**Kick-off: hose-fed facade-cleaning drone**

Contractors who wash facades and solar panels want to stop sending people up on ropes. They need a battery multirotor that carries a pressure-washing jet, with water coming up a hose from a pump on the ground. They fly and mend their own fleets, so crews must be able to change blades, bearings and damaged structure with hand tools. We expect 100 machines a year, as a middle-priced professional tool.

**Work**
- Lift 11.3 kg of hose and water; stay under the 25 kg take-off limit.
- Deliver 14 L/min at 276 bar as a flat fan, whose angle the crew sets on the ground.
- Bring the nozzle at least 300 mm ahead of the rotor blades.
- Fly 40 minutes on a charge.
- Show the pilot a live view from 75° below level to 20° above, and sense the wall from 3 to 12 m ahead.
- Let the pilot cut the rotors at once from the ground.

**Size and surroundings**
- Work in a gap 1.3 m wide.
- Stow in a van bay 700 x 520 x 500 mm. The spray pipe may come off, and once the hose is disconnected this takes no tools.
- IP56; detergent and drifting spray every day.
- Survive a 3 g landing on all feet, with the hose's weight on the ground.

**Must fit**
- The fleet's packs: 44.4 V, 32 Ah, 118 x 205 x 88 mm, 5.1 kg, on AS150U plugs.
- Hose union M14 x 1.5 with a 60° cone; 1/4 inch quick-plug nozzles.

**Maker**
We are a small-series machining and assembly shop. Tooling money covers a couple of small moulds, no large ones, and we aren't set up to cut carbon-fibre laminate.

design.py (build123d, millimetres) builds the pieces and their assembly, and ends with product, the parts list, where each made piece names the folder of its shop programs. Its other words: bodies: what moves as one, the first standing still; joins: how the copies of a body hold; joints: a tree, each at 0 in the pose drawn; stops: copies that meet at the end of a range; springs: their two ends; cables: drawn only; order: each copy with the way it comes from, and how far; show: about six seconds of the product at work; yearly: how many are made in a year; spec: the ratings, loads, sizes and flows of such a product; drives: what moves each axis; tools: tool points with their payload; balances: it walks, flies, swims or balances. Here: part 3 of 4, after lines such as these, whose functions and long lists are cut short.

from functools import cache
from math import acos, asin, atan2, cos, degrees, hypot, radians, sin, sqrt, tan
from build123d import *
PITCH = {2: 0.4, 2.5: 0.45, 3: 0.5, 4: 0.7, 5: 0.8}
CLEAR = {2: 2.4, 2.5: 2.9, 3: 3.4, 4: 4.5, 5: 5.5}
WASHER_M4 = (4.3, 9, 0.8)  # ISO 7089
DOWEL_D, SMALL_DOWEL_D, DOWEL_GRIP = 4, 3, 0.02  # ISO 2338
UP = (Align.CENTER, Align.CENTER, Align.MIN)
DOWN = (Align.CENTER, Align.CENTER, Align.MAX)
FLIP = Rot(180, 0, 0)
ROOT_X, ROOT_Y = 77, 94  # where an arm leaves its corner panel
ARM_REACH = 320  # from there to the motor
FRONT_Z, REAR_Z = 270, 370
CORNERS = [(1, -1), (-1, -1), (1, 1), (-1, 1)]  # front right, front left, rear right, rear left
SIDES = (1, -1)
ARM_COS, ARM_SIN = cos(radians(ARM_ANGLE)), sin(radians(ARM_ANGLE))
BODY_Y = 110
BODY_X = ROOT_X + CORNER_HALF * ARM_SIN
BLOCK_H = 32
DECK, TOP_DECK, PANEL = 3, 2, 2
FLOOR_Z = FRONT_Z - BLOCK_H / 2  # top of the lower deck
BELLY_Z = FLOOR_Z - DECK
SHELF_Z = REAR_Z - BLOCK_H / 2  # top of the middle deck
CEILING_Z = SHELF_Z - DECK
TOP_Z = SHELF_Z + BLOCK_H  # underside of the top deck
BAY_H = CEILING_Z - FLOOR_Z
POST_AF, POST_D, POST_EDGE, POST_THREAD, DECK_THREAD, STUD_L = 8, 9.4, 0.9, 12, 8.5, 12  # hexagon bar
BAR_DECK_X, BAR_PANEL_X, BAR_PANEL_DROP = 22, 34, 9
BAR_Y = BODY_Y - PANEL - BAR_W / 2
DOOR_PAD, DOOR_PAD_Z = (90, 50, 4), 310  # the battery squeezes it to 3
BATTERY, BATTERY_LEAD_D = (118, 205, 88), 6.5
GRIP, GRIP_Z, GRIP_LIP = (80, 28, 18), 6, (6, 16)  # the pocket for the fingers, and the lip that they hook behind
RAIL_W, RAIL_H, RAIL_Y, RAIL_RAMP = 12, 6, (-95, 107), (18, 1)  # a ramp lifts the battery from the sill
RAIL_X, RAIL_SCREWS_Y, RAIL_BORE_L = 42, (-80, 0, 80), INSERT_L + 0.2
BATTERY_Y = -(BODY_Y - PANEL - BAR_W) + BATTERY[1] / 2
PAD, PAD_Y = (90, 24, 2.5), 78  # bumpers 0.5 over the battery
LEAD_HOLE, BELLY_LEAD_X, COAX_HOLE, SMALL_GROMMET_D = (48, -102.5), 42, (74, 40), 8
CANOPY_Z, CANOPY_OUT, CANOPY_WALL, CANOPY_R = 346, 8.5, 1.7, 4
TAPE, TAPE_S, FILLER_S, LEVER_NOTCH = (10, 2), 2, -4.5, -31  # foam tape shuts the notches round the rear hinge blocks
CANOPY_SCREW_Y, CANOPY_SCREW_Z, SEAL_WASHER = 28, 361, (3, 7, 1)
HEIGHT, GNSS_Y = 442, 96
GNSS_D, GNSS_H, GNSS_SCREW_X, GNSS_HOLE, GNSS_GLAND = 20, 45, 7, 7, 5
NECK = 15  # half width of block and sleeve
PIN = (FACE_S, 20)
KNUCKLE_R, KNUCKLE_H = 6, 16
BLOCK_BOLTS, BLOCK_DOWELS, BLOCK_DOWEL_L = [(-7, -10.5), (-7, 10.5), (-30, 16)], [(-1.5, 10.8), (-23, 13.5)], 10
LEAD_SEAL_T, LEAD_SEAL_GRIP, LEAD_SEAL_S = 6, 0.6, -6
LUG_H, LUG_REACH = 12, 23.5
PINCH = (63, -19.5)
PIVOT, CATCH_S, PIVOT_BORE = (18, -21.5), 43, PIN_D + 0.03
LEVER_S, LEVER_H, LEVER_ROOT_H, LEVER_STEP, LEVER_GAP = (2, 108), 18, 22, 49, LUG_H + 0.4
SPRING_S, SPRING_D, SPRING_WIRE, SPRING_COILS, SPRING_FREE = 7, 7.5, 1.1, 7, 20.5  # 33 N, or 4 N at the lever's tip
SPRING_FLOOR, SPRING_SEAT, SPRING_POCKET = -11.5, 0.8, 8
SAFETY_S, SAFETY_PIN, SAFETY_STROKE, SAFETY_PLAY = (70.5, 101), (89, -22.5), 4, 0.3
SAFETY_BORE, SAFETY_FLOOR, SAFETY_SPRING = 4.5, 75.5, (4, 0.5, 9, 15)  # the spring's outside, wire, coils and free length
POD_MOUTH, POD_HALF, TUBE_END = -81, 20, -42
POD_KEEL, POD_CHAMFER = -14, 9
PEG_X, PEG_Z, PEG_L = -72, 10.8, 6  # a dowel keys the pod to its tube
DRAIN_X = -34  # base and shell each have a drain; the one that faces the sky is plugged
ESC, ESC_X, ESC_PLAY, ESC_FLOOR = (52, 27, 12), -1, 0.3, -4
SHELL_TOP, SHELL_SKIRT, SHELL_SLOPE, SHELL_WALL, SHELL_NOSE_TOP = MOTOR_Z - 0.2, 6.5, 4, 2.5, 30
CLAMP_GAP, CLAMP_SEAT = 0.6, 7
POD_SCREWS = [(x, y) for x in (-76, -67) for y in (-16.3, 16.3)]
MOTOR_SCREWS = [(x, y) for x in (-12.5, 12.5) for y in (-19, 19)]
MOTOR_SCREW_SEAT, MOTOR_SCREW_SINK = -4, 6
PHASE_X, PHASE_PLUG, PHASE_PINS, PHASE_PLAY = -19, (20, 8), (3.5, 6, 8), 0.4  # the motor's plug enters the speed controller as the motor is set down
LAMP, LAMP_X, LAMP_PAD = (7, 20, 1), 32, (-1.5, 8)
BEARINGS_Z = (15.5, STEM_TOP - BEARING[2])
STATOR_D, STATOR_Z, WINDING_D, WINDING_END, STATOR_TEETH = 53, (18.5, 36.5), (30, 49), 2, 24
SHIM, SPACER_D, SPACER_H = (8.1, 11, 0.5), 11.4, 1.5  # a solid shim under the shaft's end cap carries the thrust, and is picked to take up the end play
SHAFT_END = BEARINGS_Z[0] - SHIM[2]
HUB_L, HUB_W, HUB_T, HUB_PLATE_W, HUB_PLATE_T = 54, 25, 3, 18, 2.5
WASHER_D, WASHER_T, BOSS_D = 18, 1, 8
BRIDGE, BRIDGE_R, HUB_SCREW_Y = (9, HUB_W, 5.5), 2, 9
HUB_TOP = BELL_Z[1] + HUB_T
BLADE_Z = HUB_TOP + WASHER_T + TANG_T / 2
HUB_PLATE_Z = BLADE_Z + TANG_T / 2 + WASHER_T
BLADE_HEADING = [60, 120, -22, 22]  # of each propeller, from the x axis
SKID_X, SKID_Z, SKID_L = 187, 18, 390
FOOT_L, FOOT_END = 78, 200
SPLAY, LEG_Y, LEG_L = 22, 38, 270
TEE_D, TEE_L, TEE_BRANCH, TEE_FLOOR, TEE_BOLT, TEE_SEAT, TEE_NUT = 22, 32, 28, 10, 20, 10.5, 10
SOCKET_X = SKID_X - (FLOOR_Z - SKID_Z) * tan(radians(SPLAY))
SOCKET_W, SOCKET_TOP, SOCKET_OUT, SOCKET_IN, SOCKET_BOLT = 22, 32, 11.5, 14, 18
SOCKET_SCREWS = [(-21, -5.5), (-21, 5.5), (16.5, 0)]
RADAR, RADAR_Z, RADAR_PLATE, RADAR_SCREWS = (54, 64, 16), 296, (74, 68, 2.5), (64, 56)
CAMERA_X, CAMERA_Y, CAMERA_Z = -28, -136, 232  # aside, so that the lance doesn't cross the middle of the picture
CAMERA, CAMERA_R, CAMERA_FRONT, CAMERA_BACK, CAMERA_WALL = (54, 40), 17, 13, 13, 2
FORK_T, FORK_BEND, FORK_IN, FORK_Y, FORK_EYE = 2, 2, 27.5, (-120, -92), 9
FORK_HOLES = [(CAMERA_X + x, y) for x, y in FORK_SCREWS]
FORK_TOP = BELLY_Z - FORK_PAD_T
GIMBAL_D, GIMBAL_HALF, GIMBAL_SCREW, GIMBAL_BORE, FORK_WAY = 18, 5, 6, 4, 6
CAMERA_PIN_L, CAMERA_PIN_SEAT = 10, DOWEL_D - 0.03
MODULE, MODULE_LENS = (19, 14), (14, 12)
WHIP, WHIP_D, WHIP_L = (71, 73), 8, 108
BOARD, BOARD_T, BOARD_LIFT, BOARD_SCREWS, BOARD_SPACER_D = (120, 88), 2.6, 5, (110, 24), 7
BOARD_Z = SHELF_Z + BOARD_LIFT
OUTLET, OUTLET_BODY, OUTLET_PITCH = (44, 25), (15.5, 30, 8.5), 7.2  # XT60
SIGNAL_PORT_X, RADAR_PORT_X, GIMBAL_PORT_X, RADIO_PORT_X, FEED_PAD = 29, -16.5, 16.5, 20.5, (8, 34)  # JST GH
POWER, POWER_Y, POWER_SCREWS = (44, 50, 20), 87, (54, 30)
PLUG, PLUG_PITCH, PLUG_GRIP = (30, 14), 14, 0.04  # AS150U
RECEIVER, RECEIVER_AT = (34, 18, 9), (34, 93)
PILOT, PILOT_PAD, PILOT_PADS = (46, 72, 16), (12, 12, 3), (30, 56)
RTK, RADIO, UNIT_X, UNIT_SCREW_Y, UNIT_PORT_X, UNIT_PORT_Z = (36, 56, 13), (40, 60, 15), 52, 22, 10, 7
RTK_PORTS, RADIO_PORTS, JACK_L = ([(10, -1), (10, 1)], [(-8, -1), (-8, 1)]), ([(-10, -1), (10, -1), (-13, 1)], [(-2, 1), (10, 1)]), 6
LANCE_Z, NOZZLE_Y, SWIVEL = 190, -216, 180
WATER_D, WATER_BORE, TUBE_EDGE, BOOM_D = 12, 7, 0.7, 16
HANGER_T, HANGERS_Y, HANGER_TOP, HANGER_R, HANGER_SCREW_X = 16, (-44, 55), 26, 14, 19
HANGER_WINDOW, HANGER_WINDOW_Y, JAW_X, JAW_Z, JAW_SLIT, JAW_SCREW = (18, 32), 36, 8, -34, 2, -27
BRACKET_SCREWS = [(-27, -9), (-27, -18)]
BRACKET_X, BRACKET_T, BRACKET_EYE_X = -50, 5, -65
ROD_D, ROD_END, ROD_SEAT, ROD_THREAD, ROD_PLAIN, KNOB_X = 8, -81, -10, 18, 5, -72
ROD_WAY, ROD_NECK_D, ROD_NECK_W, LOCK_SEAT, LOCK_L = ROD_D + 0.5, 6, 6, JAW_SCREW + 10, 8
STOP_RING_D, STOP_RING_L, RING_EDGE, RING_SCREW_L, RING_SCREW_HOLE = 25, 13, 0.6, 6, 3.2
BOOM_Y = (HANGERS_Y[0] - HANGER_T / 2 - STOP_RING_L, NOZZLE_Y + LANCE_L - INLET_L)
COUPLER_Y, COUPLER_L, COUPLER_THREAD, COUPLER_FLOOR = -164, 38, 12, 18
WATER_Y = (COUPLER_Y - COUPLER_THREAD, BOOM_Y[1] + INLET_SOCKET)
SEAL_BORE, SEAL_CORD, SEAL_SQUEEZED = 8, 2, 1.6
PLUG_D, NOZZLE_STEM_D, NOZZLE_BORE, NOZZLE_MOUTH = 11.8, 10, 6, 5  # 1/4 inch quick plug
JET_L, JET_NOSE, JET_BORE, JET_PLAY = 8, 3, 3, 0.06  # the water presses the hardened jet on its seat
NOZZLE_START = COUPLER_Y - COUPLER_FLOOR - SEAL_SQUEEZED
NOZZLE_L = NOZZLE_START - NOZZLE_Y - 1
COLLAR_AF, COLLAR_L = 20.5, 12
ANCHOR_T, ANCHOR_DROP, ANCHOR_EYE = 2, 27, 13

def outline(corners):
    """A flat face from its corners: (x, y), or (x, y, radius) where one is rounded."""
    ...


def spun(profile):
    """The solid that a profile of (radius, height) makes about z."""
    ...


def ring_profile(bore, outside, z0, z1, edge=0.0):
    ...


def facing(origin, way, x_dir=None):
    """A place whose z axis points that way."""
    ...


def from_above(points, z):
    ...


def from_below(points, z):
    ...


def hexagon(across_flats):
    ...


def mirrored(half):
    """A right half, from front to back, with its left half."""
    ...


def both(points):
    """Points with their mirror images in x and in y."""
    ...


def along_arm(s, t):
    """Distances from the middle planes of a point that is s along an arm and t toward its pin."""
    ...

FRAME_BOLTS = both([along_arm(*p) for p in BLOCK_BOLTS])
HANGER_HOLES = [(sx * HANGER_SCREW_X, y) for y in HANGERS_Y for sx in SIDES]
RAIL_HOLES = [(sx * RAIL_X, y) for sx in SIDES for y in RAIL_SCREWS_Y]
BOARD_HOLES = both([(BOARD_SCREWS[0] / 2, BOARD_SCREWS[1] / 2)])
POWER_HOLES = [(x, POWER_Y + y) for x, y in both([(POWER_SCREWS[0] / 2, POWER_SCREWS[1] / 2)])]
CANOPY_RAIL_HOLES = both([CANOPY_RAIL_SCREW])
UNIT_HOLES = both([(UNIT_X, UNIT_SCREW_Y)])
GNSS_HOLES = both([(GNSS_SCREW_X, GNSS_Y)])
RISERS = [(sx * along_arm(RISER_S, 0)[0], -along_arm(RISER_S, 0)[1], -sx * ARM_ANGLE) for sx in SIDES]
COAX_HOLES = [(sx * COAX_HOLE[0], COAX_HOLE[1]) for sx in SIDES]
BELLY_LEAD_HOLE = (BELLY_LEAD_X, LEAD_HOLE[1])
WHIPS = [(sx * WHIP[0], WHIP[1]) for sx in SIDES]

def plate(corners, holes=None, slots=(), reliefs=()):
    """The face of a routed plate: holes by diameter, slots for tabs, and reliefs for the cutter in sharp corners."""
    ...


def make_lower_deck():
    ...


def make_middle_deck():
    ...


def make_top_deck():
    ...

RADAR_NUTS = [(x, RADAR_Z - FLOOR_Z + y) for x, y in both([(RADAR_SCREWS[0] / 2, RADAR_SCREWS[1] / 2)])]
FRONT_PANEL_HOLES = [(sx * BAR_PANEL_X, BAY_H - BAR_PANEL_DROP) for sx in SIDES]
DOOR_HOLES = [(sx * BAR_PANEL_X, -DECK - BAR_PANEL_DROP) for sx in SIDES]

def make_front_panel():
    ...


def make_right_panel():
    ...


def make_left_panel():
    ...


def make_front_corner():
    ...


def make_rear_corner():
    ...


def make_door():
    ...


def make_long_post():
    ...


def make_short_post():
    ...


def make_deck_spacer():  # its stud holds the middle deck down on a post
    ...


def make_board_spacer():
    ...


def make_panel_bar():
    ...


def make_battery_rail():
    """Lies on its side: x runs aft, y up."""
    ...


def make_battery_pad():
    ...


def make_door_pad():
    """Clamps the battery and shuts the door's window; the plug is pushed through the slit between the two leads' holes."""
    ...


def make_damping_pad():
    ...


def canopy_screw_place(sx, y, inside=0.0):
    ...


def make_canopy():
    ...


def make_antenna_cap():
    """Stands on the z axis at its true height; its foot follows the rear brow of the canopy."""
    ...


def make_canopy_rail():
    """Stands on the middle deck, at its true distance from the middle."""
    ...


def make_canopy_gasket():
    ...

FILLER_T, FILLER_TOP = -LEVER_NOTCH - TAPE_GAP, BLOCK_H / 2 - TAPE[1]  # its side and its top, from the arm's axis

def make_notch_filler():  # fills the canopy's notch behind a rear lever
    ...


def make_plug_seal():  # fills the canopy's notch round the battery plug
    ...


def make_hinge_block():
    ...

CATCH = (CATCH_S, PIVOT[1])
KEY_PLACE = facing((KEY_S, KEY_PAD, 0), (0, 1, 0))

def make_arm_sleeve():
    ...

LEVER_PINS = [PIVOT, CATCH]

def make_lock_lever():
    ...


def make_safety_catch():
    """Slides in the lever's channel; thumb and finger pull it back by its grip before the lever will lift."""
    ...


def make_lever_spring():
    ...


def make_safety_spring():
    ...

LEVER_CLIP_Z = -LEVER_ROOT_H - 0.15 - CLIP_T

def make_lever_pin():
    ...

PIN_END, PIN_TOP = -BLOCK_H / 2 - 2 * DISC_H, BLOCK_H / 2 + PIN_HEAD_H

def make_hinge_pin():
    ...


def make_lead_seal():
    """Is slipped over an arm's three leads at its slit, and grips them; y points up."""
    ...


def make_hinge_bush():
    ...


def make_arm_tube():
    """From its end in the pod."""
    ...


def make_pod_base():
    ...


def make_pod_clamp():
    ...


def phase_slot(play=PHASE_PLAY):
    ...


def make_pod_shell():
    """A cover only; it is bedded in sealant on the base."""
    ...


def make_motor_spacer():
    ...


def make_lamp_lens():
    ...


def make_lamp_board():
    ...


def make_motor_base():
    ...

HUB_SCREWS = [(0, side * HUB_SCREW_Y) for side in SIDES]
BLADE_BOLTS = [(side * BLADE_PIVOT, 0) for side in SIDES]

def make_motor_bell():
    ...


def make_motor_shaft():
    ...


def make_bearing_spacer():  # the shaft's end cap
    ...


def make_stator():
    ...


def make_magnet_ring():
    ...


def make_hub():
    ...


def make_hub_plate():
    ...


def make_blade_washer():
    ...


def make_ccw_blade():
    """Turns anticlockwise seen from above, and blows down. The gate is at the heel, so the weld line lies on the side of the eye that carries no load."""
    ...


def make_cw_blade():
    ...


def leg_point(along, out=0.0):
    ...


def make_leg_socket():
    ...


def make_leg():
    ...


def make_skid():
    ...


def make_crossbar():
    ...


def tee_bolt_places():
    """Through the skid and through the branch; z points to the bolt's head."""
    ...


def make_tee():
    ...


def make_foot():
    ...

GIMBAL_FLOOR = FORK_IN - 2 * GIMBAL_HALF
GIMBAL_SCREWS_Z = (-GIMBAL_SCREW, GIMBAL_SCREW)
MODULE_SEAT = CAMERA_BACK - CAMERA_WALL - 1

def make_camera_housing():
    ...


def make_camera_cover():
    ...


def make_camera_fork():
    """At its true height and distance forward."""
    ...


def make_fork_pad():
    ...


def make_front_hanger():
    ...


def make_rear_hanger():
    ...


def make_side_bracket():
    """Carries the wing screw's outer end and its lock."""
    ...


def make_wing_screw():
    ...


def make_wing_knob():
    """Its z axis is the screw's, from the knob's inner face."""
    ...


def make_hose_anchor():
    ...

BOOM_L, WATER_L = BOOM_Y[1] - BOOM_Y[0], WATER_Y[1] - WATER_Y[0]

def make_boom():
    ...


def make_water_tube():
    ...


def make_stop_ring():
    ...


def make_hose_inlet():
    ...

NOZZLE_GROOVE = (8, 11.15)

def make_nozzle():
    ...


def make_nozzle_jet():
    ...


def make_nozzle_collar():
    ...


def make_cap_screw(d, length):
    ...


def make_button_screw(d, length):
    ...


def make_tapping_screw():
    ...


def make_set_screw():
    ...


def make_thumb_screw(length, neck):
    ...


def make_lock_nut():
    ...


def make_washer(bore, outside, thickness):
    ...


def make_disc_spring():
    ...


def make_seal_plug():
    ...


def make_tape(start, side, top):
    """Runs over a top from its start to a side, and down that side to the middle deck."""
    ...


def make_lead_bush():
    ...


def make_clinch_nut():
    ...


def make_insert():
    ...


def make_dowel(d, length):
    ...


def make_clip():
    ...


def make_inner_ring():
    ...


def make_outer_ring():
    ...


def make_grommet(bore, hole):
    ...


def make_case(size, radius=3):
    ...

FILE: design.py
def make_battery():
    with BuildPart() as battery:
        Box(*BATTERY, align=UP)
        fillet(battery.edges().filter_by(Axis.Y), 5)
        chamfer(battery.faces().filter_by(Axis.Y).edges(), 2)
        with Locations((0, BATTERY[1] / 2, GRIP_Z)):
            Box(*GRIP, mode=Mode.SUBTRACT, align=(Align.CENTER, Align.MAX, Align.MIN))
        with Locations((0, BATTERY[1] / 2 - GRIP_LIP[0], GRIP_Z)):
            Box(GRIP[0], GRIP[1] - GRIP_LIP[0], GRIP[2] + GRIP_LIP[1], mode=Mode.SUBTRACT, align=(Align.CENTER, Align.MAX, Align.MIN))
    return battery.part


PHASES_Y = [k * PHASE_PINS[1] for k in (-1, 0, 1)]


def make_speed_controller():
    with BuildPart() as unit:
        add(make_case(ESC, 3.2))
        with Locations(*[(PHASE_X - ESC_X, y, ESC[2]) for y in PHASES_Y]):
            Hole(PHASE_PINS[0] / 2, PHASE_PINS[2])
    return unit.part


def make_phase_plug():
    foot = ESC_FLOOR + ESC[2] + 0.3
    with BuildPart() as plug:
        extrude(Pos(0, 0, foot) * phase_slot(0), STATOR_Z[0] - WINDING_END - foot)
        with Locations(*[(PHASE_X, y, foot) for y in PHASES_Y]):
            Cylinder(PHASE_PINS[0] / 2, PHASE_PINS[2], align=DOWN)
    return plug.part


def make_flight_controller():
    with BuildPart() as unit:
        add(make_case(PILOT))
        with Locations(*[(x, sy * PILOT[1] / 2, 6) for x in (-15, -5, 5, 15) for sy in SIDES]):
            Box(7.5, 4, 4.5, mode=Mode.SUBTRACT)  # JST GH sockets
    return unit.part


def make_screwed_unit(size, fins, sockets, jacks):
    """Sockets (JST GH) and jacks (MCX or SMA) stand on its ends: x, and which end."""
    with BuildPart() as unit:
        add(make_case(size))
        with Locations((0, 0, size[2])):
            with GridLocations(4, 1, fins, 1):
                Box(2, size[1] - 10, 4, mode=Mode.SUBTRACT)
        with Locations(*[facing((0, sy * UNIT_SCREW_Y, 0), (0, 0, -1)) for sy in SIDES]):
            Hole(3 / 2, 6)
        with Locations(*[(x, end * size[1] / 2, UNIT_PORT_Z) for x, end in sockets]):
            Box(7.5, 3, 4.5, mode=Mode.SUBTRACT)
        with Locations(*[facing((x, end * size[1] / 2, UNIT_PORT_Z), (0, end, 0)) for x, end in jacks]):
            Cylinder(3.2, JACK_L, align=UP)
    return unit.part


def make_power_module():
    with BuildPart() as unit:
        add(make_case(POWER))
        with BuildSketch():
            RectangleRounded(POWER_SCREWS[0] + 9, POWER_SCREWS[1] + 9, 4)
        extrude(amount=6)
        with Locations((0, 0, POWER[2])):
            with GridLocations(4, 1, 9, 1):
                Box(2, POWER[1] - 10, 6, mode=Mode.SUBTRACT)
        with GridLocations(*POWER_SCREWS, 2, 2):
            Hole(3 / 2)
        extrude(plug_face(0, POWER[1] / 2 - 12, POWER[2] / 2), -12, mode=Mode.SUBTRACT)
    return unit.part


def plug_face(grow, y, z):
    with BuildSketch(Plane.XZ.offset(-y)) as sketch:
        with Locations((0, z)):
            RectangleRounded(PLUG[0] - 2 + grow, PLUG[1] - 2 + grow, 4)
    return sketch.sketch.face()


def make_battery_plug():
    with BuildPart() as plug:
        extrude(plug_face(PLUG_GRIP, -12, 0), -12)
        extrude(plug_face(2, 0, 0), -24)
    return plug.part


def make_arm_plug():
    """A mated XT60 pair; its pins stand at the origin."""
    w, length, high = OUTLET_BODY
    with BuildPart() as plug:
        extrude(Plane.XZ.offset(2) * outline([(-w / 2, 0), (w / 2 - 2.5, 0), (w / 2, 2.5), (w / 2, high - 2.5), (w / 2 - 2.5, high), (-w / 2, high)]), -length)
        with Locations((0, 15, high)):
            Box(w + 2, 0.6, 1.2, mode=Mode.SUBTRACT)
    return plug.part


OUTLET_PINS = both([(OUTLET[0] + side * OUTLET_PITCH / 2, OUTLET[1]) for side in SIDES])
FEED_PADS = [(side * FEED_PAD[0], FEED_PAD[1]) for side in SIDES]


def make_power_board():
    with BuildPart() as board:
        extrude(plate(mirrored([(BOARD[0] / 2, -BOARD[1] / 2, 4), (BOARD[0] / 2, BOARD[1] / 2, 4)]), {3.2: BOARD_HOLES, 2.7: OUTLET_PINS, 4.4: FEED_PADS}), BOARD_T)
    return board.part


def make_radar():
    with BuildPart() as radar:
        add(make_case(RADAR))
        with BuildSketch():
            RectangleRounded(RADAR_PLATE[0], RADAR_PLATE[1], 4)
            with GridLocations(*RADAR_SCREWS, 2, 2):
                Circle(CLEAR[3] / 2, mode=Mode.SUBTRACT)
        extrude(amount=RADAR_PLATE[2])
    return radar.part


def make_gnss_antenna():
    with BuildPart() as antenna:
        add(spun([(0, -TOP_DECK - GNSS_GLAND), (3.2, -TOP_DECK - GNSS_GLAND), (3.2, 0), (GNSS_D / 2, 0), (GNSS_D / 2, GNSS_H, 2), (0, GNSS_H)]))
        with Locations(*[(sx * GNSS_SCREW_X, 0) for sx in SIDES]):
            Cylinder(2.5 / 2, 6, align=UP, mode=Mode.SUBTRACT)
    return antenna.part


def make_whip():
    with BuildPart() as whip:
        add(spun([(0, -WHIP_L), (WHIP_D / 2, -WHIP_L, 3.5), (WHIP_D / 2, -1), (WHIP_D / 2 - 0.3, 0), (3, 0), (3, DECK + 6), (0, DECK + 6)]))
    return whip.part


def make_panel_nut(d):
    with BuildPart() as nut:
        extrude(hexagon(d + 2), 2)
        Hole(d / 2)
    return nut.part


def make_gimbal_half():
    """Either half of the gimbal motor: z = 0 is the face that is screwed on."""
    with BuildPart() as half:
        add(spun(ring_profile(GIMBAL_BORE, GIMBAL_D, 0, GIMBAL_HALF - 0.1, 0.4)))
        with Locations(*[(z, 0) for z in GIMBAL_SCREWS_Z]):
            Hole(2 / 2, 4)
    return half.part


def make_camera_module():
    with BuildPart() as module:
        Box(MODULE[0], MODULE[0], MODULE[1], align=UP)
        add(spun(ring_profile(0, MODULE_LENS[0], MODULE[1], MODULE[1] + MODULE_LENS[1], 1.5)))
    return module.part


def make_coupler():
    """1/4 inch quick coupler. Its balls lie in the groove of the nozzle's plug."""
    socket, seat = PLUG_D / 2 + 0.05, COUPLER_FLOOR + SEAL_SQUEEZED
    g0, g1 = (seat + g for g in NOZZLE_GROOVE)
    with BuildPart() as coupler:
        extrude(hexagon(17), 11)
        add(spun([(0, 0), (8.4, 0), (8.4, 16), (10, 17), (10, 21), (9.2, 22), (9.2, 26), (10.5, 27), (10.5, 34), (9, 35), (9, COUPLER_L), (0, COUPLER_L)]))
        add(spun([(0, 0), (WATER_D / 2, 0), (WATER_D / 2, COUPLER_THREAD), (3, COUPLER_THREAD), (3, COUPLER_FLOOR), (socket, COUPLER_FLOOR), (socket, g0), (socket - 0.55, g0),
                  (socket - 0.55, g0 + 1.5), (socket, g1 - 0.2), (socket, COUPLER_L), (0, COUPLER_L)]), mode=Mode.SUBTRACT)
    return coupler.part


def make_nozzle_seal():
    with BuildPart() as seal:
        Torus((SEAL_BORE + SEAL_CORD) / 2, SEAL_CORD / 2)
    return seal.part


# ================================================================ places
def arm_way(sx, sy):
    return Vector(sx * ARM_COS, sy * ARM_SIN, 0)


def hinge_place(sx, sy):
    """x runs out along the arm and y toward the hinge pin, so two of the four hinges lie the other way up."""
    return facing((sx * ROOT_X, sy * ROOT_Y, FRONT_Z if sy < 0 else REAR_Z), (0, 0, -sx * sy), arm_way(sx, sy))


def upright(corner, point, z):
    """A place that points up, at a point of a hinge and so far above the arm's axis."""
    return facing((hinge_place(*corner) * Pos(*point)).position + Vector(0, 0, z), (0, 0, 1), arm_way(*corner))


def pod_place(sx, sy):
    """The front motors stand, the rear ones hang."""
    return facing((hinge_place(sx, sy) * Pos(ARM_REACH, 0)).position, (0, 0, -sy), arm_way(sx, sy))


HINGES, PODS = [hinge_place(*c) for c in CORNERS], [pod_place(*c) for c in CORNERS]
ROTORS = [facing(pod.position, (0, 0, -sy), (cos(radians(a)), sin(radians(a)), 0)) for pod, (_, sy), a in zip(PODS, CORNERS, BLADE_HEADING)]
SPINS = [sx * sy for sx, sy in CORNERS]  # 1: anticlockwise from above
BLADES = [[Pos((rotor * Pos(x, 0, BLADE_Z)).position) * Rot(0, 0, a + 180 * (x < 0)) for x, _ in BLADE_BOLTS] for rotor, a in zip(ROTORS, BLADE_HEADING)]
SIDE_TURNS = [Rot(0, 0, 0), Rot(0, 0, 180)]
SOCKETS = [turn * Pos(SOCKET_X, y, FLOOR_Z) for turn in SIDE_TURNS for y in (-LEG_Y, LEG_Y)]
SKID_PLACES = [turn * Pos(SKID_X, 0, SKID_Z) for turn in SIDE_TURNS]
LEG_TEES = [skid * Pos(0, y, 0) * Rot(0, -SPLAY, 0) for skid in SKID_PLACES for y in (-LEG_Y, LEG_Y)]
BAR_TEES = [skid * Rot(0, -90, 0) for skid in SKID_PLACES]
TEE_BOLTS = [tee * place for tee in LEG_TEES + BAR_TEES for place in tee_bolt_places()]
FORWARD = lambda y: facing((0, y, LANCE_Z), (0, -1, 0), (1, 0, 0))
BACKWARD = lambda y: facing((0, y, LANCE_Z), (0, 1, 0), (1, 0, 0))
FRONT_HANGER, REAR_HANGER = (FORWARD(y) for y in HANGERS_Y)
CLAMP_AXIS = lambda x, y=HANGERS_Y[0]: facing((x, y, LANCE_Z + JAW_SCREW), (-1, 0, 0), (0, 0, 1))
LOCK_PLACE = facing((BRACKET_EYE_X, HANGERS_Y[0], LANCE_Z + LOCK_SEAT), (0, 0, 1))
CAMERA_PLACE = Pos(CAMERA_X, CAMERA_Y, CAMERA_Z)
NOSE = facing((0, PANEL - BODY_Y, FLOOR_Z), (0, -1, 0), (1, 0, 0))
TAIL = facing((0, BODY_Y - PANEL, FLOOR_Z), (0, 1, 0), (-1, 0, 0))
STOP_RINGS = [FORWARD(y) * Rot(0, 0, 90) for y in (BOOM_Y[0] + STOP_RING_L, BOOM_Y[1])]
RING_SCREW = lambda length: facing((WATER_D / 2 + length, 0, STOP_RING_L / 2), (1, 0, 0))  # its tip bears on the water tube
OUTLETS = [Pos(sx * OUTLET[0], sy * OUTLET[1], BOARD_Z + BOARD_T) * Rot(0, 0, 180 * (sy < 0)) for sx, sy in CORNERS]
AVIONICS_Z = TOP_Z + TOP_DECK


def corner_panel_place(sx, sy):
    x, y = along_arm(-PANEL, 0)
    return facing((sx * x, sy * y, FLOOR_Z), arm_way(sx, sy), Vector(0, 0, 1).cross(arm_way(sx, sy)))


def across_hinge(corner, s):
    """A place in a hinge whose z axis runs out along the arm, and whose y axis points up."""
    return facing((hinge_place(*corner) * Pos(s, 0)).position, arm_way(*corner), Vector(0, 0, 1).cross(arm_way(*corner)))


def in_notch(sx, s):
    """A place in a rear hinge whose x axis points to the pin, and whose y axis points up."""
    return facing((hinge_place(sx, 1) * Pos(s, 0)).position, arm_way(sx, 1) * -sx, (sx * ARM_SIN, -ARM_COS, 0))


DRAIN_PLUGS = [pod * (Pos(DRAIN_X, 0, SHELL_TOP + 1) if sy < 0 else Pos(DRAIN_X, 0, POD_KEEL) * FLIP) for pod, (_, sy) in zip(PODS, CORNERS)]
FRONT_BOLTS, REAR_BOLTS = [p for p in FRAME_BOLTS if p[1] < 0], [p for p in FRAME_BOLTS if p[1] > 0]

if __name__ == "__main__":
    block, sleeve, lever, spring, hinge_pin, bush, arm_tube = make_hinge_block(), make_arm_sleeve(), make_lock_lever(), make_lever_spring(), make_hinge_pin(), make_hinge_bush(), make_arm_tube()
    lever_pin, safety, safety_spring, disc_spring, lead_seal = make_lever_pin(), make_safety_catch(), make_safety_spring(), make_disc_spring(), make_lead_seal()
    pod_base, pod_shell, pod_clamp, lens, lamp, controller = make_pod_base(), make_pod_shell(), make_pod_clamp(), make_lamp_lens(), make_lamp_board(), make_speed_controller()
    motor_base, stator, magnets, bell, shaft, spacer = make_motor_base(), make_stator(), make_magnet_ring(), make_motor_bell(), make_motor_shaft(), make_bearing_spacer()
    inner_ring, outer_ring, hub, hub_plate, washer, motor_spacer = make_inner_ring(), make_outer_ring(), make_hub(), make_hub_plate(), make_blade_washer(), make_motor_spacer()
    ccw_blade, cw_blade, socket, leg, tee, skid, foot = make_ccw_blade(), make_cw_blade(), make_leg_socket(), make_leg(), make_tee(), make_skid(), make_foot()
    front_corner, rear_corner, long_post, short_post, deck_spacer = make_front_corner(), make_rear_corner(), make_long_post(), make_short_post(), make_deck_spacer()
    bar, rail, pad, damper, board_spacer, arm_plug = make_panel_bar(), make_battery_rail(), make_battery_pad(), make_damping_pad(), make_board_spacer(), make_arm_plug()
    cap, canopy_rail, gnss, whip, whip_nut = make_antenna_cap(), make_canopy_rail(), make_gnss_antenna(), make_whip(), make_panel_nut(6)
    nut, insert, clinch_nut, clip, tapping_screw = make_lock_nut(), make_insert(), make_clinch_nut(), make_clip(), make_tapping_screw()
    phase_plug, seal_plug, filler, stop_ring = make_phase_plug(), make_seal_plug(), make_notch_filler(), make_stop_ring()
    notch_tape, filler_tape = make_tape(-NECK - TAPE[1], NECK, BLOCK_H / 2), make_tape(-NECK, -FILLER_T, FILLER_TOP)
    assembly = Compound(children=[
        Pos(0, 0, BELLY_Z) * make_lower_deck(),  # Lower deck-1
        Pos(0, 0, CEILING_Z) * make_middle_deck(),  # Middle deck-1
        Pos(0, 0, TOP_Z) * make_top_deck(),  # Top deck-1
        NOSE * make_front_panel(),  # Front panel-1
        facing((BODY_X - PANEL, 0, FLOOR_Z), (1, 0, 0), (0, 1, 0)) * make_right_panel(),  # Right panel-1
        facing((-BODY_X, 0, FLOOR_Z), (1, 0, 0), (0, 1, 0)) * make_left_panel(),  # Left panel-1
        *[corner_panel_place(sx, -1) * front_corner for sx in SIDES],  # Front corner
        *[corner_panel_place(sx, 1) * rear_corner for sx in SIDES],  # Rear corner
        TAIL * make_door(),  # Door-1
        *[TAIL * Pos(x, y, PANEL) * make_thumb_screw(10, 3) for x, y in DOOR_HOLES],  # Door screw
        *[place * Rot(0, 0, 30) * short_post for place in from_above(FRONT_BOLTS, FLOOR_Z + BLOCK_H)],  # Short post
        *[place * Rot(0, 0, 30) * long_post for place in from_above(REAR_BOLTS, FLOOR_Z)],  # Long post
        *[place * deck_spacer for place in from_above(FRONT_BOLTS, SHELF_Z)],  # Deck spacer
        *[place * make_button_screw(4, 45) for place in from_below(FRONT_BOLTS, BELLY_Z) + from_above(REAR_BOLTS, AVIONICS_Z)],  # Frame bolt
        *[place * make_button_screw(4, 10) for place in from_below(REAR_BOLTS, BELLY_Z) + from_above(FRONT_BOLTS, AVIONICS_Z)],  # Post screw
        *[place * bar for place in (Pos(0, -BAR_Y, CEILING_Z), Pos(0, BAR_Y, BELLY_Z))],  # Panel bar
        *[Pos(sx * BAR_DECK_X, y, z) * make_button_screw(3, 8) for y, z in ((-BAR_Y, SHELF_Z), (BAR_Y, FLOOR_Z)) for sx in SIDES],  # Bar screw
        *[NOSE * Pos(x, y, PANEL) * make_button_screw(3, 8) for x, y in FRONT_PANEL_HOLES],  # Panel screw
        *[facing((sx * RAIL_X - RAIL_W / 2, 0, FLOOR_Z), (1, 0, 0), (0, 1, 0)) * rail for sx in SIDES],  # Battery rail
        *[place * insert for place in from_below(RAIL_HOLES, FLOOR_Z)],  # Rail insert
        *[place * make_button_screw(3, 6) for place in from_below(RAIL_HOLES, BELLY_Z)],  # Rail screw
        *[place * pad for place in from_below([(0, -PAD_Y), (0, PAD_Y - 30)], CEILING_Z)],  # Battery pad
        TAIL * Pos(0, DOOR_PAD_Z - FLOOR_Z, -DOOR_PAD[2]) * make_door_pad(),  # Door pad-1
        Pos(0, BATTERY_Y, FLOOR_Z + RAIL_H) * make_battery(),  # Battery-1
        Pos(0, POWER_Y + POWER[1] / 2, SHELF_Z + POWER[2] / 2) * make_battery_plug(),  # Battery plug-1
        Pos(0, POWER_Y, SHELF_Z) * make_power_module(),  # Power module-1
        facing((0, POWER_Y + POWER[1] / 2, SHELF_Z), (0, 1, 0), (-1, 0, 0)) * make_plug_seal(),  # Plug seal-1
        *[place * make_button_screw(3, 8) for place in from_below(POWER_HOLES, CEILING_Z)],  # Module screw
        Pos(0, 0, BOARD_Z) * make_power_board(),  # Power board-1
        *[place * arm_plug for place in OUTLETS],  # Arm plug
        *[place * board_spacer for place in from_above(BOARD_HOLES, SHELF_Z)],  # Board spacer
        *[place * make_button_screw(3, 16) for place in from_below(BOARD_HOLES, CEILING_Z)],  # Board screw
        *[place * nut for place in from_above(BOARD_HOLES, BOARD_Z + BOARD_T)],  # Board nut
        *[place * make_grommet(5.5, SMALL_GROMMET_D) for place in from_above([BELLY_LEAD_HOLE], BELLY_Z) + from_above([LEAD_HOLE] + COAX_HOLES, CEILING_Z)],  # Small grommet
        Pos(*RECEIVER_AT, AVIONICS_Z) * make_case(RECEIVER),  # Stop receiver-1
        *[place * damper for place in from_above(both([(PILOT_PADS[0] / 2, PILOT_PADS[1] / 2)]), AVIONICS_Z)],  # Damping pad
        Pos(0, 0, AVIONICS_Z + PILOT_PAD[2]) * make_flight_controller(),  # Flight controller-1
        Pos(-UNIT_X, 0, AVIONICS_Z) * make_screwed_unit(RTK, 6, *RTK_PORTS),  # RTK receiver-1
        Pos(UNIT_X, 0, AVIONICS_Z) * make_screwed_unit(RADIO, 8, *RADIO_PORTS),  # Radio unit-1
        *[place * make_button_screw(3, 6) for place in from_below(UNIT_HOLES, TOP_Z)],  # Unit screw
        *[Pos(0, sy * GNSS_Y, AVIONICS_Z) * gnss for sy in (-1, 1)],  # GNSS antenna
        *[place * make_button_screw(2.5, 6) for place in from_below(GNSS_HOLES, TOP_Z)],  # Antenna screw
        *[place * whip for place in from_above(WHIPS, BELLY_Z)],  # Whip antenna
        *[place * whip_nut for place in from_above(WHIPS, FLOOR_Z)],  # Whip nut
        NOSE * Pos(0, RADAR_Z - FLOOR_Z, PANEL) * make_radar(),  # Radar-1
        *[NOSE * Pos(x, y, PANEL + RADAR_PLATE[2]) * make_button_screw(3, 6) for x, y in RADAR_NUTS],  # Radar screw
        *[NOSE * place * clinch_nut for place in from_below(RADAR_NUTS, 0)],  # Radar nut
        Location() * make_canopy(),  # Canopy-1
        *[turn * Pos(0, GNSS_Y, 0) * cap for turn in SIDE_TURNS],  # Antenna cap
        Pos(0, 0, CEILING_Z) * make_canopy_gasket(),  # Canopy gasket-1
        *[in_notch(sx, FILLER_S) * filler for sx in SIDES],  # Notch filler
        *[in_notch(sx, FILLER_S) * filler_tape for sx in SIDES],  # Filler tape
        *[in_notch(sx, TAPE_S) * notch_tape for sx in SIDES],  # Notch tape
        *[turn * Pos(0, 0, SHELF_Z) * canopy_rail for turn in SIDE_TURNS],  # Canopy rail
        *[place * tapping_screw for place in from_below(CANOPY_RAIL_HOLES, CEILING_Z)],  # Canopy rail screw
        *[canopy_screw_place(sx, sy * CANOPY_SCREW_Y, CANOPY_WALL) * insert for sx, sy in CORNERS],  # Canopy insert
        *[canopy_screw_place(sx, sy * CANOPY_SCREW_Y) * make_washer(*SEAL_WASHER) for sx, sy in CORNERS],  # Canopy washer
        *[canopy_screw_place(sx, sy * CANOPY_SCREW_Y, -SEAL_WASHER[2]) * make_button_screw(3, 8) for sx, sy in CORNERS],  # Canopy screw
        *[hinge * block for hinge in HINGES],  # Hinge block
        *[upright(c, point, 0.5 - DECK - BLOCK_H / 2) * make_dowel(SMALL_DOWEL_D, BLOCK_DOWEL_L) for c in CORNERS for point in BLOCK_DOWELS],  # Block dowel
        *[across_hinge(c, LEAD_SEAL_S) * lead_seal for c in CORNERS],  # Lead seal
        *[Pos(x, y, CEILING_Z + (DECK - LEAD_SEAL_T) / 2) * Rot(0, 0, angle + 90 * sx) * lead_seal for (x, y, angle), sx in zip(RISERS, SIDES)],  # Riser seal
        *[hinge * sleeve for hinge in HINGES],  # Arm sleeve
        *[hinge * Pos(*PIN) * turn * Pos(0, 0, KNUCKLE_H / 2) * bush for hinge in HINGES for turn in (Rot(), FLIP)],  # Hinge bush
        *[hinge * Pos(*PIN) * hinge_pin for hinge in HINGES],  # Hinge pin
        *[hinge * place * disc_spring for hinge in HINGES for place in from_below([PIN], -BLOCK_H / 2) + from_above([PIN], PIN_END)],  # Disc spring
        *[hinge * Pos(*PIN, PIN_END - WASHER_M4[2]) * make_washer(*WASHER_M4) for hinge in HINGES],  # Hinge washer
        *[hinge * Pos(*PIN, PIN_END - WASHER_M4[2]) * FLIP * make_button_screw(4, 8) for hinge in HINGES],  # Hinge screw
        *[hinge * lever for hinge in HINGES],  # Lock lever
        *[upright(c, PIVOT, LEVER_ROOT_H / 2) * lever_pin for c in CORNERS],  # Lever pin
        *[upright(c, CATCH, LEVER_ROOT_H / 2) * lever_pin for c in CORNERS],  # Catch pin
        *[upright(c, point, LEVER_ROOT_H / 2 + LEVER_CLIP_Z) * clip for c in CORNERS for point in LEVER_PINS],  # Lever clip
        *[hinge * safety for hinge in HINGES],  # Safety catch
        *[hinge * facing((SAFETY_FLOOR, SAFETY_PIN[1], 0), (1, 0, 0)) * safety_spring for hinge in HINGES],  # Safety spring
        *[upright(c, SAFETY_PIN, -LEVER_H / 2) * make_dowel(SMALL_DOWEL_D, LEVER_H) for c in CORNERS],  # Safety pin
        *[hinge * facing((SPRING_S, SPRING_FLOOR, 0), (0, -1, 0)) * spring for hinge in HINGES],  # Lever spring
        *[upright(c, PINCH, LUG_H / 2) * make_cap_screw(3, 18) for c in CORNERS],  # Sleeve screw
        *[upright(c, PINCH, -LUG_H / 2) * FLIP * nut for c in CORNERS],  # Sleeve nut
        *[hinge * KEY_PLACE * make_button_screw(4, 6) for hinge in HINGES],  # Key screw
        *[hinge * facing((ARM_REACH + TUBE_END, 0, 0), (-1, 0, 0), (0, 0, 1)) * arm_tube for hinge in HINGES],  # Arm tube
        *[pod * pod_base for pod in PODS],  # Pod base
        *[pod * pod_shell for pod in PODS],  # Pod shell
        *[pod * pod_clamp for pod in PODS],  # Pod clamp
        *[pod * Pos(PEG_X, 0, PEG_Z) * make_dowel(DOWEL_D, PEG_L) for pod in PODS],  # Pod dowel
        *[place * seal_plug for place in DRAIN_PLUGS],  # Drain plug
        *[pod * lens for pod in PODS],  # Lamp lens
        *[pod * Pos(LAMP_X, 0, 0) * lamp for pod in PODS],  # Lamp board
        *[pod * Pos(ESC_X, 0, ESC_FLOOR) * controller for pod in PODS],  # Speed controller
        *[pod * place * make_cap_screw(3, 14) for pod in PODS for place in from_above(POD_SCREWS, CLAMP_SEAT)],  # Pod screw
        *[pod * place * make_cap_screw(3, 20) for pod in PODS for place in from_below(MOTOR_SCREWS, MOTOR_SCREW_SEAT)],  # Motor screw
        *[pod * place * motor_spacer for pod in PODS for place in from_above(MOTOR_SCREWS, 0)],  # Motor spacer
        *[pod * motor_base for pod in PODS],  # Motor base
        *[pod * stator for pod in PODS],  # Stator
        *[pod * phase_plug for pod in PODS],  # Phase plug
        *[pod * Pos(0, 0, z) * outer_ring for pod in PODS for z in BEARINGS_Z],  # Bearing outer ring
        *[rotor * Pos(0, 0, z) * inner_ring for rotor in ROTORS for z in BEARINGS_Z],  # Bearing inner ring
        *[rotor * magnets for rotor in ROTORS],  # Magnet ring
        *[rotor * bell for rotor in ROTORS],  # Motor bell
        *[rotor * shaft for rotor in ROTORS],  # Motor shaft
        *[rotor * Pos(0, 0, SHAFT_END) * make_washer(*SHIM) for rotor in ROTORS],  # Shaft shim
        *[rotor * Pos(0, 0, SHAFT_END - SPACER_H) * spacer for rotor in ROTORS],  # Bearing spacer
        *[rotor * Pos(0, 0, SHAFT_END - SPACER_H) * FLIP * make_button_screw(4, 8) for rotor in ROTORS],  # Shaft screw
        *[rotor * hub for rotor in ROTORS],  # Hub
        *[rotor * place * make_cap_screw(3, 14) for rotor in ROTORS for place in from_above(HUB_SCREWS, HUB_TOP + BRIDGE[2])],  # Hub screw
        *[rotor * Pos(0, 0, HUB_PLATE_Z) * hub_plate for rotor in ROTORS],  # Hub plate
        *[rotor * place * washer for rotor in ROTORS for z in (HUB_TOP, HUB_PLATE_Z - WASHER_T) for place in from_above(BLADE_BOLTS, z)],  # Blade washer
        *[rotor * place * make_button_screw(5, 10) for rotor in ROTORS for place in from_above(BLADE_BOLTS, HUB_PLATE_Z + HUB_PLATE_T)],  # Blade bolt
        *[place * ccw_blade for pair, spin in zip(BLADES, SPINS) if spin > 0 for place in pair],  # CCW blade
        *[place * cw_blade for pair, spin in zip(BLADES, SPINS) if spin < 0 for place in pair],  # CW blade
        *[place * socket for place in SOCKETS],  # Leg socket
        *[s * place * make_button_screw(4, 10) for s in SOCKETS for place in from_below(SOCKET_SCREWS, -DECK)],  # Socket screw
        *[s * facing(leg_point(SOCKET_BOLT, SOCKET_OUT), leg_point(0, 1)) * make_cap_screw(4, 25) for s in SOCKETS],  # Leg bolt
        *[place * Pos(0, 0, TEE_FLOOR) * leg for place in LEG_TEES],  # Leg
        *[place * tee for place in LEG_TEES + BAR_TEES],  # Tee
        *[place * Pos(0, 0, TEE_SEAT) * make_cap_screw(3, 25) for place in TEE_BOLTS],  # Tee bolt
        *[place * Pos(0, 0, -TEE_NUT) * FLIP * nut for place in TEE_BOLTS],  # Tee nut
        *[place * facing((0, -SKID_L / 2, 0), (0, 1, 0), leg_point(0, 1)) * skid for place in SKID_PLACES],  # Skid
        BAR_TEES[0] * Pos(0, 0, TEE_FLOOR) * make_crossbar(),  # Crossbar-1
        *[place * facing((0, sy * FOOT_END, 0), (0, -sy, 0)) * foot for place in SKID_PLACES for sy in SIDES],  # Foot
        Pos(CAMERA_X, 0, FORK_TOP) * make_fork_pad(),  # Fork pad-1
        Pos(CAMERA_X, 0, 0) * make_camera_fork(),  # Camera fork-1
        *[place * make_button_screw(3, 8) for place in from_above(FORK_HOLES, FLOOR_Z)],  # Fork screw
        *[place * clinch_nut for place in from_below(FORK_HOLES, FORK_TOP - FORK_T)],  # Fork nut
        CAMERA_PLACE * facing((FORK_IN, 0, 0), (-1, 0, 0), (0, 0, 1)) * make_gimbal_half(),  # Gimbal stator-1
        CAMERA_PLACE * facing((GIMBAL_FLOOR, 0, 0), (1, 0, 0), (0, 0, 1)) * make_gimbal_half(),  # Gimbal rotor-1
        *[CAMERA_PLACE * facing((x, 0, z), (way, 0, 0)) * make_cap_screw(2, 5) for x, way in ((FORK_IN + FORK_T, 1), (GIMBAL_FLOOR - CAMERA_WALL, -1)) for z in GIMBAL_SCREWS_Z],  # Gimbal screw
        CAMERA_PLACE * facing((-FORK_IN - FORK_T, 0, 0), (1, 0, 0)) * make_dowel(DOWEL_D, CAMERA_PIN_L),  # Camera pin-1
        CAMERA_PLACE * facing((FORK_IN + FORK_T, 0, 0), (1, 0, 0)) * make_lead_bush(),  # Lead bush-1
        CAMERA_PLACE * make_camera_housing(),  # Camera housing-1
        *[CAMERA_PLACE * facing((0.9 - CAMERA[0] / 2, 0, z), (-1, 0, 0)) * seal_plug for z in GIMBAL_SCREWS_Z],  # Camera plug
        CAMERA_PLACE * facing((0, MODULE_SEAT, 0), (0, -1, 0), (1, 0, 0)) * make_camera_module(),  # Camera module-1
        CAMERA_PLACE * make_camera_cover(),  # Camera cover-1
        FRONT_HANGER * make_front_hanger(),  # Front hanger-1
        REAR_HANGER * make_rear_hanger(),  # Rear hanger-1
        *[place * make_button_screw(4, 10) for place in from_above(HANGER_HOLES, FLOOR_Z)],  # Hanger screw
        facing((-JAW_X, HANGERS_Y[1], LANCE_Z + JAW_SCREW), (-1, 0, 0), (0, -1, 0)) * make_hose_anchor(),  # Hose anchor-1
        CLAMP_AXIS(-JAW_X - ANCHOR_T, HANGERS_Y[1]) * make_cap_screw(5, 16),  # Anchor screw-1
        FRONT_HANGER * make_side_bracket(),  # Side bracket-1
        *[FRONT_HANGER * place * make_button_screw(3, 10) for place in from_above(BRACKET_SCREWS, HANGER_T / 2 + BRACKET_T)],  # Bracket screw
        CLAMP_AXIS(ROD_SEAT) * make_wing_screw(),  # Wing screw-1
        CLAMP_AXIS(KNOB_X) * make_wing_knob(),  # Wing knob-1
        LOCK_PLACE * insert,  # Lock insert-1
        LOCK_PLACE * Pos(0, 0, LOCK_L + JAW_SCREW + ROD_NECK_D / 2 - LOCK_SEAT) * make_thumb_screw(LOCK_L, 1),  # Lock screw-1
        BACKWARD(BOOM_Y[0]) * make_boom(),  # Boom-1
        FORWARD(WATER_Y[1]) * make_water_tube(),  # Water tube-1
        BACKWARD(BOOM_Y[1]) * make_hose_inlet(),  # Hose inlet-1
        *[place * stop_ring for place in STOP_RINGS],  # Stop ring
        STOP_RINGS[0] * RING_SCREW(RING_SCREW_L) * make_set_screw(),  # Ring screw-1
        STOP_RINGS[1] * RING_SCREW(LOCK_L) * make_thumb_screw(LOCK_L, 1),  # Ring knob-1
        FORWARD(COUPLER_Y) * make_coupler(),  # Quick coupler-1
        FORWARD(COUPLER_Y - COUPLER_FLOOR - SEAL_SQUEEZED / 2) * make_nozzle_seal(),  # Nozzle seal-1
        FORWARD(NOZZLE_START) * make_nozzle(),  # Nozzle-1
        FORWARD(NOZZLE_START) * Pos(0, 0, NOZZLE_L - JET_L) * make_nozzle_jet(),  # Nozzle jet-1
        FORWARD(NOZZLE_Y + COLLAR_L) * Rot(0, 0, 45) * make_nozzle_collar(),  # Nozzle collar-1
    ])


# ================================================================ the product
ARMS = range(4)
ARM_NAMES = ["front right", "front left", "rear right", "rear left"]
X, Y, Z = (1, 0, 0), (0, 1, 0), (0, 0, 1)
LEFT, FRONT, BELOW = (-1, 0, 0), (0, -1, 0), (0, 0, -1)


def numbers(vector):
    return [round(v, 4) for v in vector]


def at(place, *point):
    return numbers((place * Pos(*point)).position)


def way(place, *direction):
    return numbers((place * Pos(*direction)).position - place.position)


def copy(name, k):
    return f"{name}-{k + 1}"


def share(name, k, each):
    """The k-th set of so many copies."""
    return [copy(name, k * each + i) for i in range(each)]


def every(name, count):
    return share(name, 0, count)


def blades(k):
    return share("CCW blade" if SPINS[k] > 0 else "CW blade", k // 2, 2)


def put(copies, source=None, travel=30, **more):
    step = {"put": [copies] if isinstance(copies, str) else copies, **more}
    return {**step, "from": numbers(source), "travel": travel} if source else step


def group(name, *steps):
    return {"group": name, "steps": list(steps)}


def made(name, material, finish, **more):
    return {name: {"folder": name.lower().replace(" ", "_"), "material": material, "finish": finish, **more}}


def bought(names, what, **more):
    return {name: {"bought": what, **more} for name in ([names] if isinstance(names, str) else names)}


def thread(d, start, end, male=False, pitch=None):
    return {"male": male, "d": d, "pitch": pitch or PITCH[d], "from": list(start), "to": list(end)}


LAMINATE, ALUMINIUM, STAINLESS = "phenolic laminate", "aluminium 6061-T6", "stainless steel 303"
CARBON, ANODISED, BLACK, STEEL = "#242527 plastic", "#1d1e20 anodised", "#19191b plastic", "stainless steel"
A2 = dict(finish=STEEL, material="stainless steel 304")
MOTOR = "frameless outrunner motor 5318, 24 slots, 28 poles, 200 rpm/V, 44.4 V, 65 A peak, varnished"
GIMBAL = "sealed gimbal motor 1806, 12 V 0.5 A, IP67, with its own bearings, magnetic encoder and potted driver"
GIMBAL_THREADS = [thread(2, (z, 0, 0), (z, 0, 4)) for z in GIMBAL_SCREWS_Z]
UNIT_THREADS = [thread(3, (0, sy * UNIT_SCREW_Y, 0), (0, sy * UNIT_SCREW_Y, 6)) for sy in SIDES]

PIECES = {}

for entry in [
    bought("Lower deck", "carbon-fibre laminate 3 mm, cut to drawing", finish=CARBON, grams=194),
    bought("Middle deck", "carbon-fibre laminate 3 mm, cut to drawing", finish=CARBON, grams=180),
    bought("Top deck", "carbon-fibre laminate 2 mm, cut to drawing", finish=CARBON, grams=83),
    bought("Arm tube", "carbon-fibre tube 25 x 22 x 242, drilled to drawing", finish=CARBON, grams=41),
    *[made(name, LAMINATE, CARBON) for name in ("Right panel", "Front corner", "Rear corner", "Door")],
    made("Left panel", LAMINATE, CARBON, folder="right_panel"),
    *[made(name, LAMINATE, CARBON) for name in ("Leg", "Skid", "Crossbar", "Boom")],
    *[made(name, ALUMINIUM, ANODISED) for name in ("Long post", "Panel bar", "Hinge block", "Lock lever", "Pod base", "Pod clamp", "Motor spacer", "Motor base", "Motor bell", "Leg socket", "Stop ring")],
    made("Short post", ALUMINIUM, ANODISED, threads=[thread(4, (0, 0, z), (0, 0, z + way * POST_THREAD)) for z, way in ((0, 1), (BAY_H - BLOCK_H, -1))]),
    made("Deck spacer", ALUMINIUM, ANODISED, threads=[thread(4, (0, 0, 1 - DECK), (0, 0, -STUD_L), True), thread(4, (0, 0, BLOCK_H), (0, 0, BLOCK_H - POST_THREAD))]),
    *[made(name, "aluminium 7075-T6", ANODISED) for name in ("Hub", "Hub plate", "Arm sleeve")],
    made("Front hanger", ALUMINIUM, ANODISED, threads=[thread(5, (JAW_X, JAW_SCREW, 0), (JAW_SLIT / 2, JAW_SCREW, 0))]),
    made("Rear hanger", ALUMINIUM, ANODISED),
    *[made(name, "aluminium 5052-H32", ANODISED) for name in ("Front panel", "Camera fork")],
    *[made(name, STAINLESS, STEEL) for name in ("Motor shaft", "Bearing spacer")],
    *[made(name, "stainless steel 420", STEEL) for name in ("Hinge pin", "Lever pin", "Nozzle jet")],
    made("Catch pin", "stainless steel 420", STEEL, folder="lever_pin"),
    made("Wing screw", STAINLESS, STEEL, threads=[thread(5, (0, 0, -ROD_PLAIN), (0, 0, -ROD_THREAD), True)]),
    made("Water tube", "stainless steel 316", STEEL, threads=[thread(WATER_D, (0, 0, WATER_L), (0, 0, WATER_L - COUPLER_THREAD), True, 1)]),
    made("Hose inlet", "stainless steel 316", STEEL),
    *[made(name, "stainless steel 304", STEEL) for name in ("Hose anchor", "Lever spring", "Safety spring")],
    *[made(name, "acetal (POM)", BLACK) for name in ("Battery rail", "Board spacer", "Hinge bush", "Blade washer")],
    *[made(name, "PA12", BLACK) for name in ("Pod shell", "Safety catch", "Notch filler", "Tee", "Canopy rail", "Wing knob")],
    *[made(name, "PA6-GF30", "#34363a plastic") for name in ("CCW blade", "CW blade")],
    *[made(name, "foam", "#141414 rubber") for name in ("Foot", "Battery pad", "Door pad", "Damping pad", "Canopy gasket", "Plug seal")],
    made("Side bracket", "PA12", "#2c2d2f plastic"),
    made("Camera housing", "PA12", "#8f9092 plastic"),
    made("Camera cover", "resin", "clear"),
    made("Lamp lens", "resin", "#dfe3c8 plastic"),
    made("Antenna cap", "resin", "gloss black paint"),
    made("Canopy", "ABS", "gloss black paint"),
    *[made(name, "rubber EPDM", "black rubber") for name in ("Fork pad", "Lead seal")],
    made("Riser seal", "rubber EPDM", "black rubber", folder="lead_seal"),
    made("Nozzle", "brass C360", "brass"),
    made("Nozzle collar", "resin", "#3ecb55 plastic"),
    *[made(name, "FR4", "green") for name in ("Power board", "Lamp board")],
    bought("Frame bolt", "ISO7380 M4x45", **A2),
    bought(["Post screw", "Socket screw", "Hanger screw"], "ISO7380 M4x10", **A2),
    bought("Blade bolt", "ISO7380 M5x10", **A2),
    bought(["Hinge screw", "Shaft screw"], "ISO7380 M4x8", **A2),
    bought("Key screw", "ISO7380 M4x6", **A2),
    bought("Hinge washer", "ISO7089 M4", **A2),
    bought(["Bar screw", "Panel screw", "Module screw", "Fork screw", "Canopy screw"], "ISO7380 M3x8", **A2),
    bought(["Rail screw", "Unit screw", "Radar screw"], "ISO7380 M3x6", **A2),
    bought("Bracket screw", "ISO7380 M3x10", **A2),
    bought("Board screw", "ISO7380 M3x16", **A2),
    bought("Antenna screw", "ISO7380 M2.5x6", **A2),
    bought("Gimbal screw", "ISO4762 M2x5", **A2),
    bought(["Pod screw", "Hub screw"], "ISO4762 M3x14", **A2),
    bought("Sleeve screw", "ISO4762 M3x18", **A2),
    bought("Motor screw", "ISO4762 M3x20", **A2),
    bought("Tee bolt", "ISO4762 M3x25", **A2),
    bought("Leg bolt", "ISO4762 M4x25", **A2),
    bought("Anchor screw", "ISO4762 M5x16", **A2),
    bought("Ring screw", "ISO4026 M3x6", **A2),
    bought(["Board nut", "Sleeve nut", "Tee nut"], "ISO10511 M3", **A2),
    bought("Canopy rail screw", "TAPPING 2.9x9.5", **A2),
    bought(["Canopy insert", "Lock insert", "Rail insert"], "INSERT M3x4"),
    bought("Safety pin", "ISO2338 3x18", **A2),
    bought("Block dowel", "ISO2338 3x10", **A2),
    bought("Pod dowel", "ISO2338 4x6", **A2),
    bought("Camera pin", "ISO2338 4x10", **A2),
    bought("Lever clip", "DIN6799 5", **A2),
    bought("Disc spring", "disc spring DIN 2093 A 12.5 x 6.2 x 0.7, 1.0 high when free, 450 N at 0.85", finish=STEEL, material="stainless spring steel 301"),
    bought("Shaft shim", "precision shim washer 8.1 x 11 x 0.5, picked from 0.35 to 0.8 in steps of 0.05", grams=0.2, **A2),
    bought(["Radar nut", "Fork nut"], "CLINCH M3", **A2),
    bought(["Bearing inner ring", "Bearing outer ring"], "BEARING 698", finish=STEEL, material="stainless steel 420"),
    bought("Nozzle seal", "ORING 8x2", material="rubber FKM", finish="black rubber"),
    bought("Door screw", "knurled thumb screw M3 x 10, stainless, with a nylon locking patch", grams=5, threads=[thread(3, (0, 0, 0), (0, 0, -10), True)], **A2),
    bought("Lock screw", "knob screw M3 x 8, stainless with a nylon head", grams=2, finish=BLACK, threads=[thread(3, (0, 0, 0), (0, 0, -LOCK_L), True)]),
    bought("Ring knob", "knob screw M3 x 8, stainless with a nylon head and a locking patch", grams=2, finish=BLACK, threads=[thread(3, (0, 0, 0), (0, 0, -LOCK_L), True)]),
    bought("Canopy washer", "rubber sealing washer 3 x 7 x 1", material="rubber EPDM", finish="black rubber"),
    bought("Lead bush", "rubber cable grommet 4.6 x 6, push-in, for a 2 mm plate", material="rubber EPDM", finish="black rubber"),
    bought(["Drain plug", "Camera plug"], "rubber blanking plug for a 3.6 hole", material="rubber EPDM", finish="black rubber"),
    bought(["Notch tape", "Filler tape"], "self-adhesive closed-cell foam tape 10 x 2", material="foam", finish="#141414 rubber"),
    bought("Small grommet", "rubber grommet 5.5 x 8 for a 3 mm plate", material="rubber EPDM", finish="black rubber"),
    bought("Stator", MOTOR, material="copper", finish="copper", grams=262),
    bought("Magnet ring", MOTOR, material="mild steel S235", finish="blackened steel", grams=81),
    bought("Phase plug", "three-pole motor plug with 3.5 gold pins, 65 A peak", finish=BLACK, grams=4),
    bought("Speed controller", "potted field-oriented speed controller 12S 80 A, with three 3.5 phase sockets and a 5 V lamp output", finish=BLACK, grams=75),
    bought("Battery", "semi-solid lithium battery 12S 44.4 V 32 Ah, 8 C, in a hard case, with protection board and thermistor", finish="#2b2d30 plastic", grams=5100),
    bought("Battery plug", "AS150U anti-spark plug, 140 A, 280 A peak", finish=BLACK, grams=35),
    bought("Power module", "potted power module 12S 250 A with AS150U socket, fuse, current sensor, solid-state switch, and an unswitched 3 A outlet with its own fuse", finish="dark grey paint", grams=130,
           threads=[thread(3, (x, y - POWER_Y, 0), (x, y - POWER_Y, 6)) for x, y in POWER_HOLES]),
    bought("Arm plug", "XT60PW socket with its XT60 plug, 60 A", finish="#e8b01c plastic", grams=9),
    bought("Stop receiver", "potted 868 MHz emergency-stop receiver, 12S 0.5 W, with its hand-held stop button; its output latches", finish="#b02018 plastic", grams=12),
    bought("Flight controller", "flight controller with inertial unit, barometer and compass, 5 V 4 W, conformal-coated", finish=BLACK, grams=90),
    bought("RTK receiver", "two-antenna RTK receiver, 12 V 1.5 W, conformal-coated", finish="dark grey paint", grams=45, threads=UNIT_THREADS),
    bought("Radio unit", "2.4 GHz radio module, control receiver and video transmitter, 12 V 6 W, conformal-coated", finish="dark grey paint", grams=70, threads=UNIT_THREADS),
    bought("GNSS antenna", "helical GNSS antenna 20 x 45, with a moulded-in coax lead and an MCX plug", finish="white plastic", grams=18, threads=[thread(2.5, (sx * GNSS_SCREW_X, 0, 0), (sx * GNSS_SCREW_X, 0, 6)) for sx in SIDES]),
    bought("Whip antenna", "2.4 GHz whip antenna 108 mm with bulkhead stud", finish="black rubber", material="PVC", grams=10, threads=[thread(6, (0, 0, DECK + 6), (0, 0, 1), True, 0.75)]),
    bought("Whip nut", "bulkhead nut M6 x 0.75", finish="brass", material="brass C360", grams=0.5, threads=[thread(6, (0, 0, 0), (0, 0, 2), False, 0.75)]),
    bought("Radar", "24 GHz obstacle radar 2 to 16 m, 12 V 2 W, IP67", finish="#2a2c2f plastic", grams=95),
    bought("Camera module", "1080p camera module with a 160 degree lens, 5 V 1 W, IP67", finish=BLACK, grams=12),
    bought(["Gimbal stator", "Gimbal rotor"], GIMBAL, finish="blackened steel", grams=7, threads=GIMBAL_THREADS),
    bought("Quick coupler", "1/4 inch ball-lock quick coupler, brass, 35 MPa, M12 x 1 female", finish="brass", material="brass C360", grams=55,
           threads=[thread(WATER_D, (0, 0, 0), (0, 0, COUPLER_THREAD), False, 1)]),
]:
    PIECES.update(entry)

BODIES = {
    "frame": ["Lower deck-1"],
    "camera": ["Camera housing-1", "Camera module-1", "Camera cover-1", "Gimbal rotor-1", *share("Gimbal screw", 1, 2), *every("Camera plug", 2)],
    "lance": ["Boom-1", "Water tube-1", "Hose inlet-1", *every("Stop ring", 2), "Ring screw-1", "Ring knob-1", "Quick coupler-1", "Nozzle seal-1", "Nozzle-1", "Nozzle jet-1", "Nozzle collar-1"],
    "wing screw": ["Wing screw-1", "Wing knob-1"],
    "lock screw": ["Lock screw-1"],
}
WALLS = ["Front panel-1", "Right panel-1", "Left panel-1", *every("Front corner", 2), *every("Rear corner", 2)]
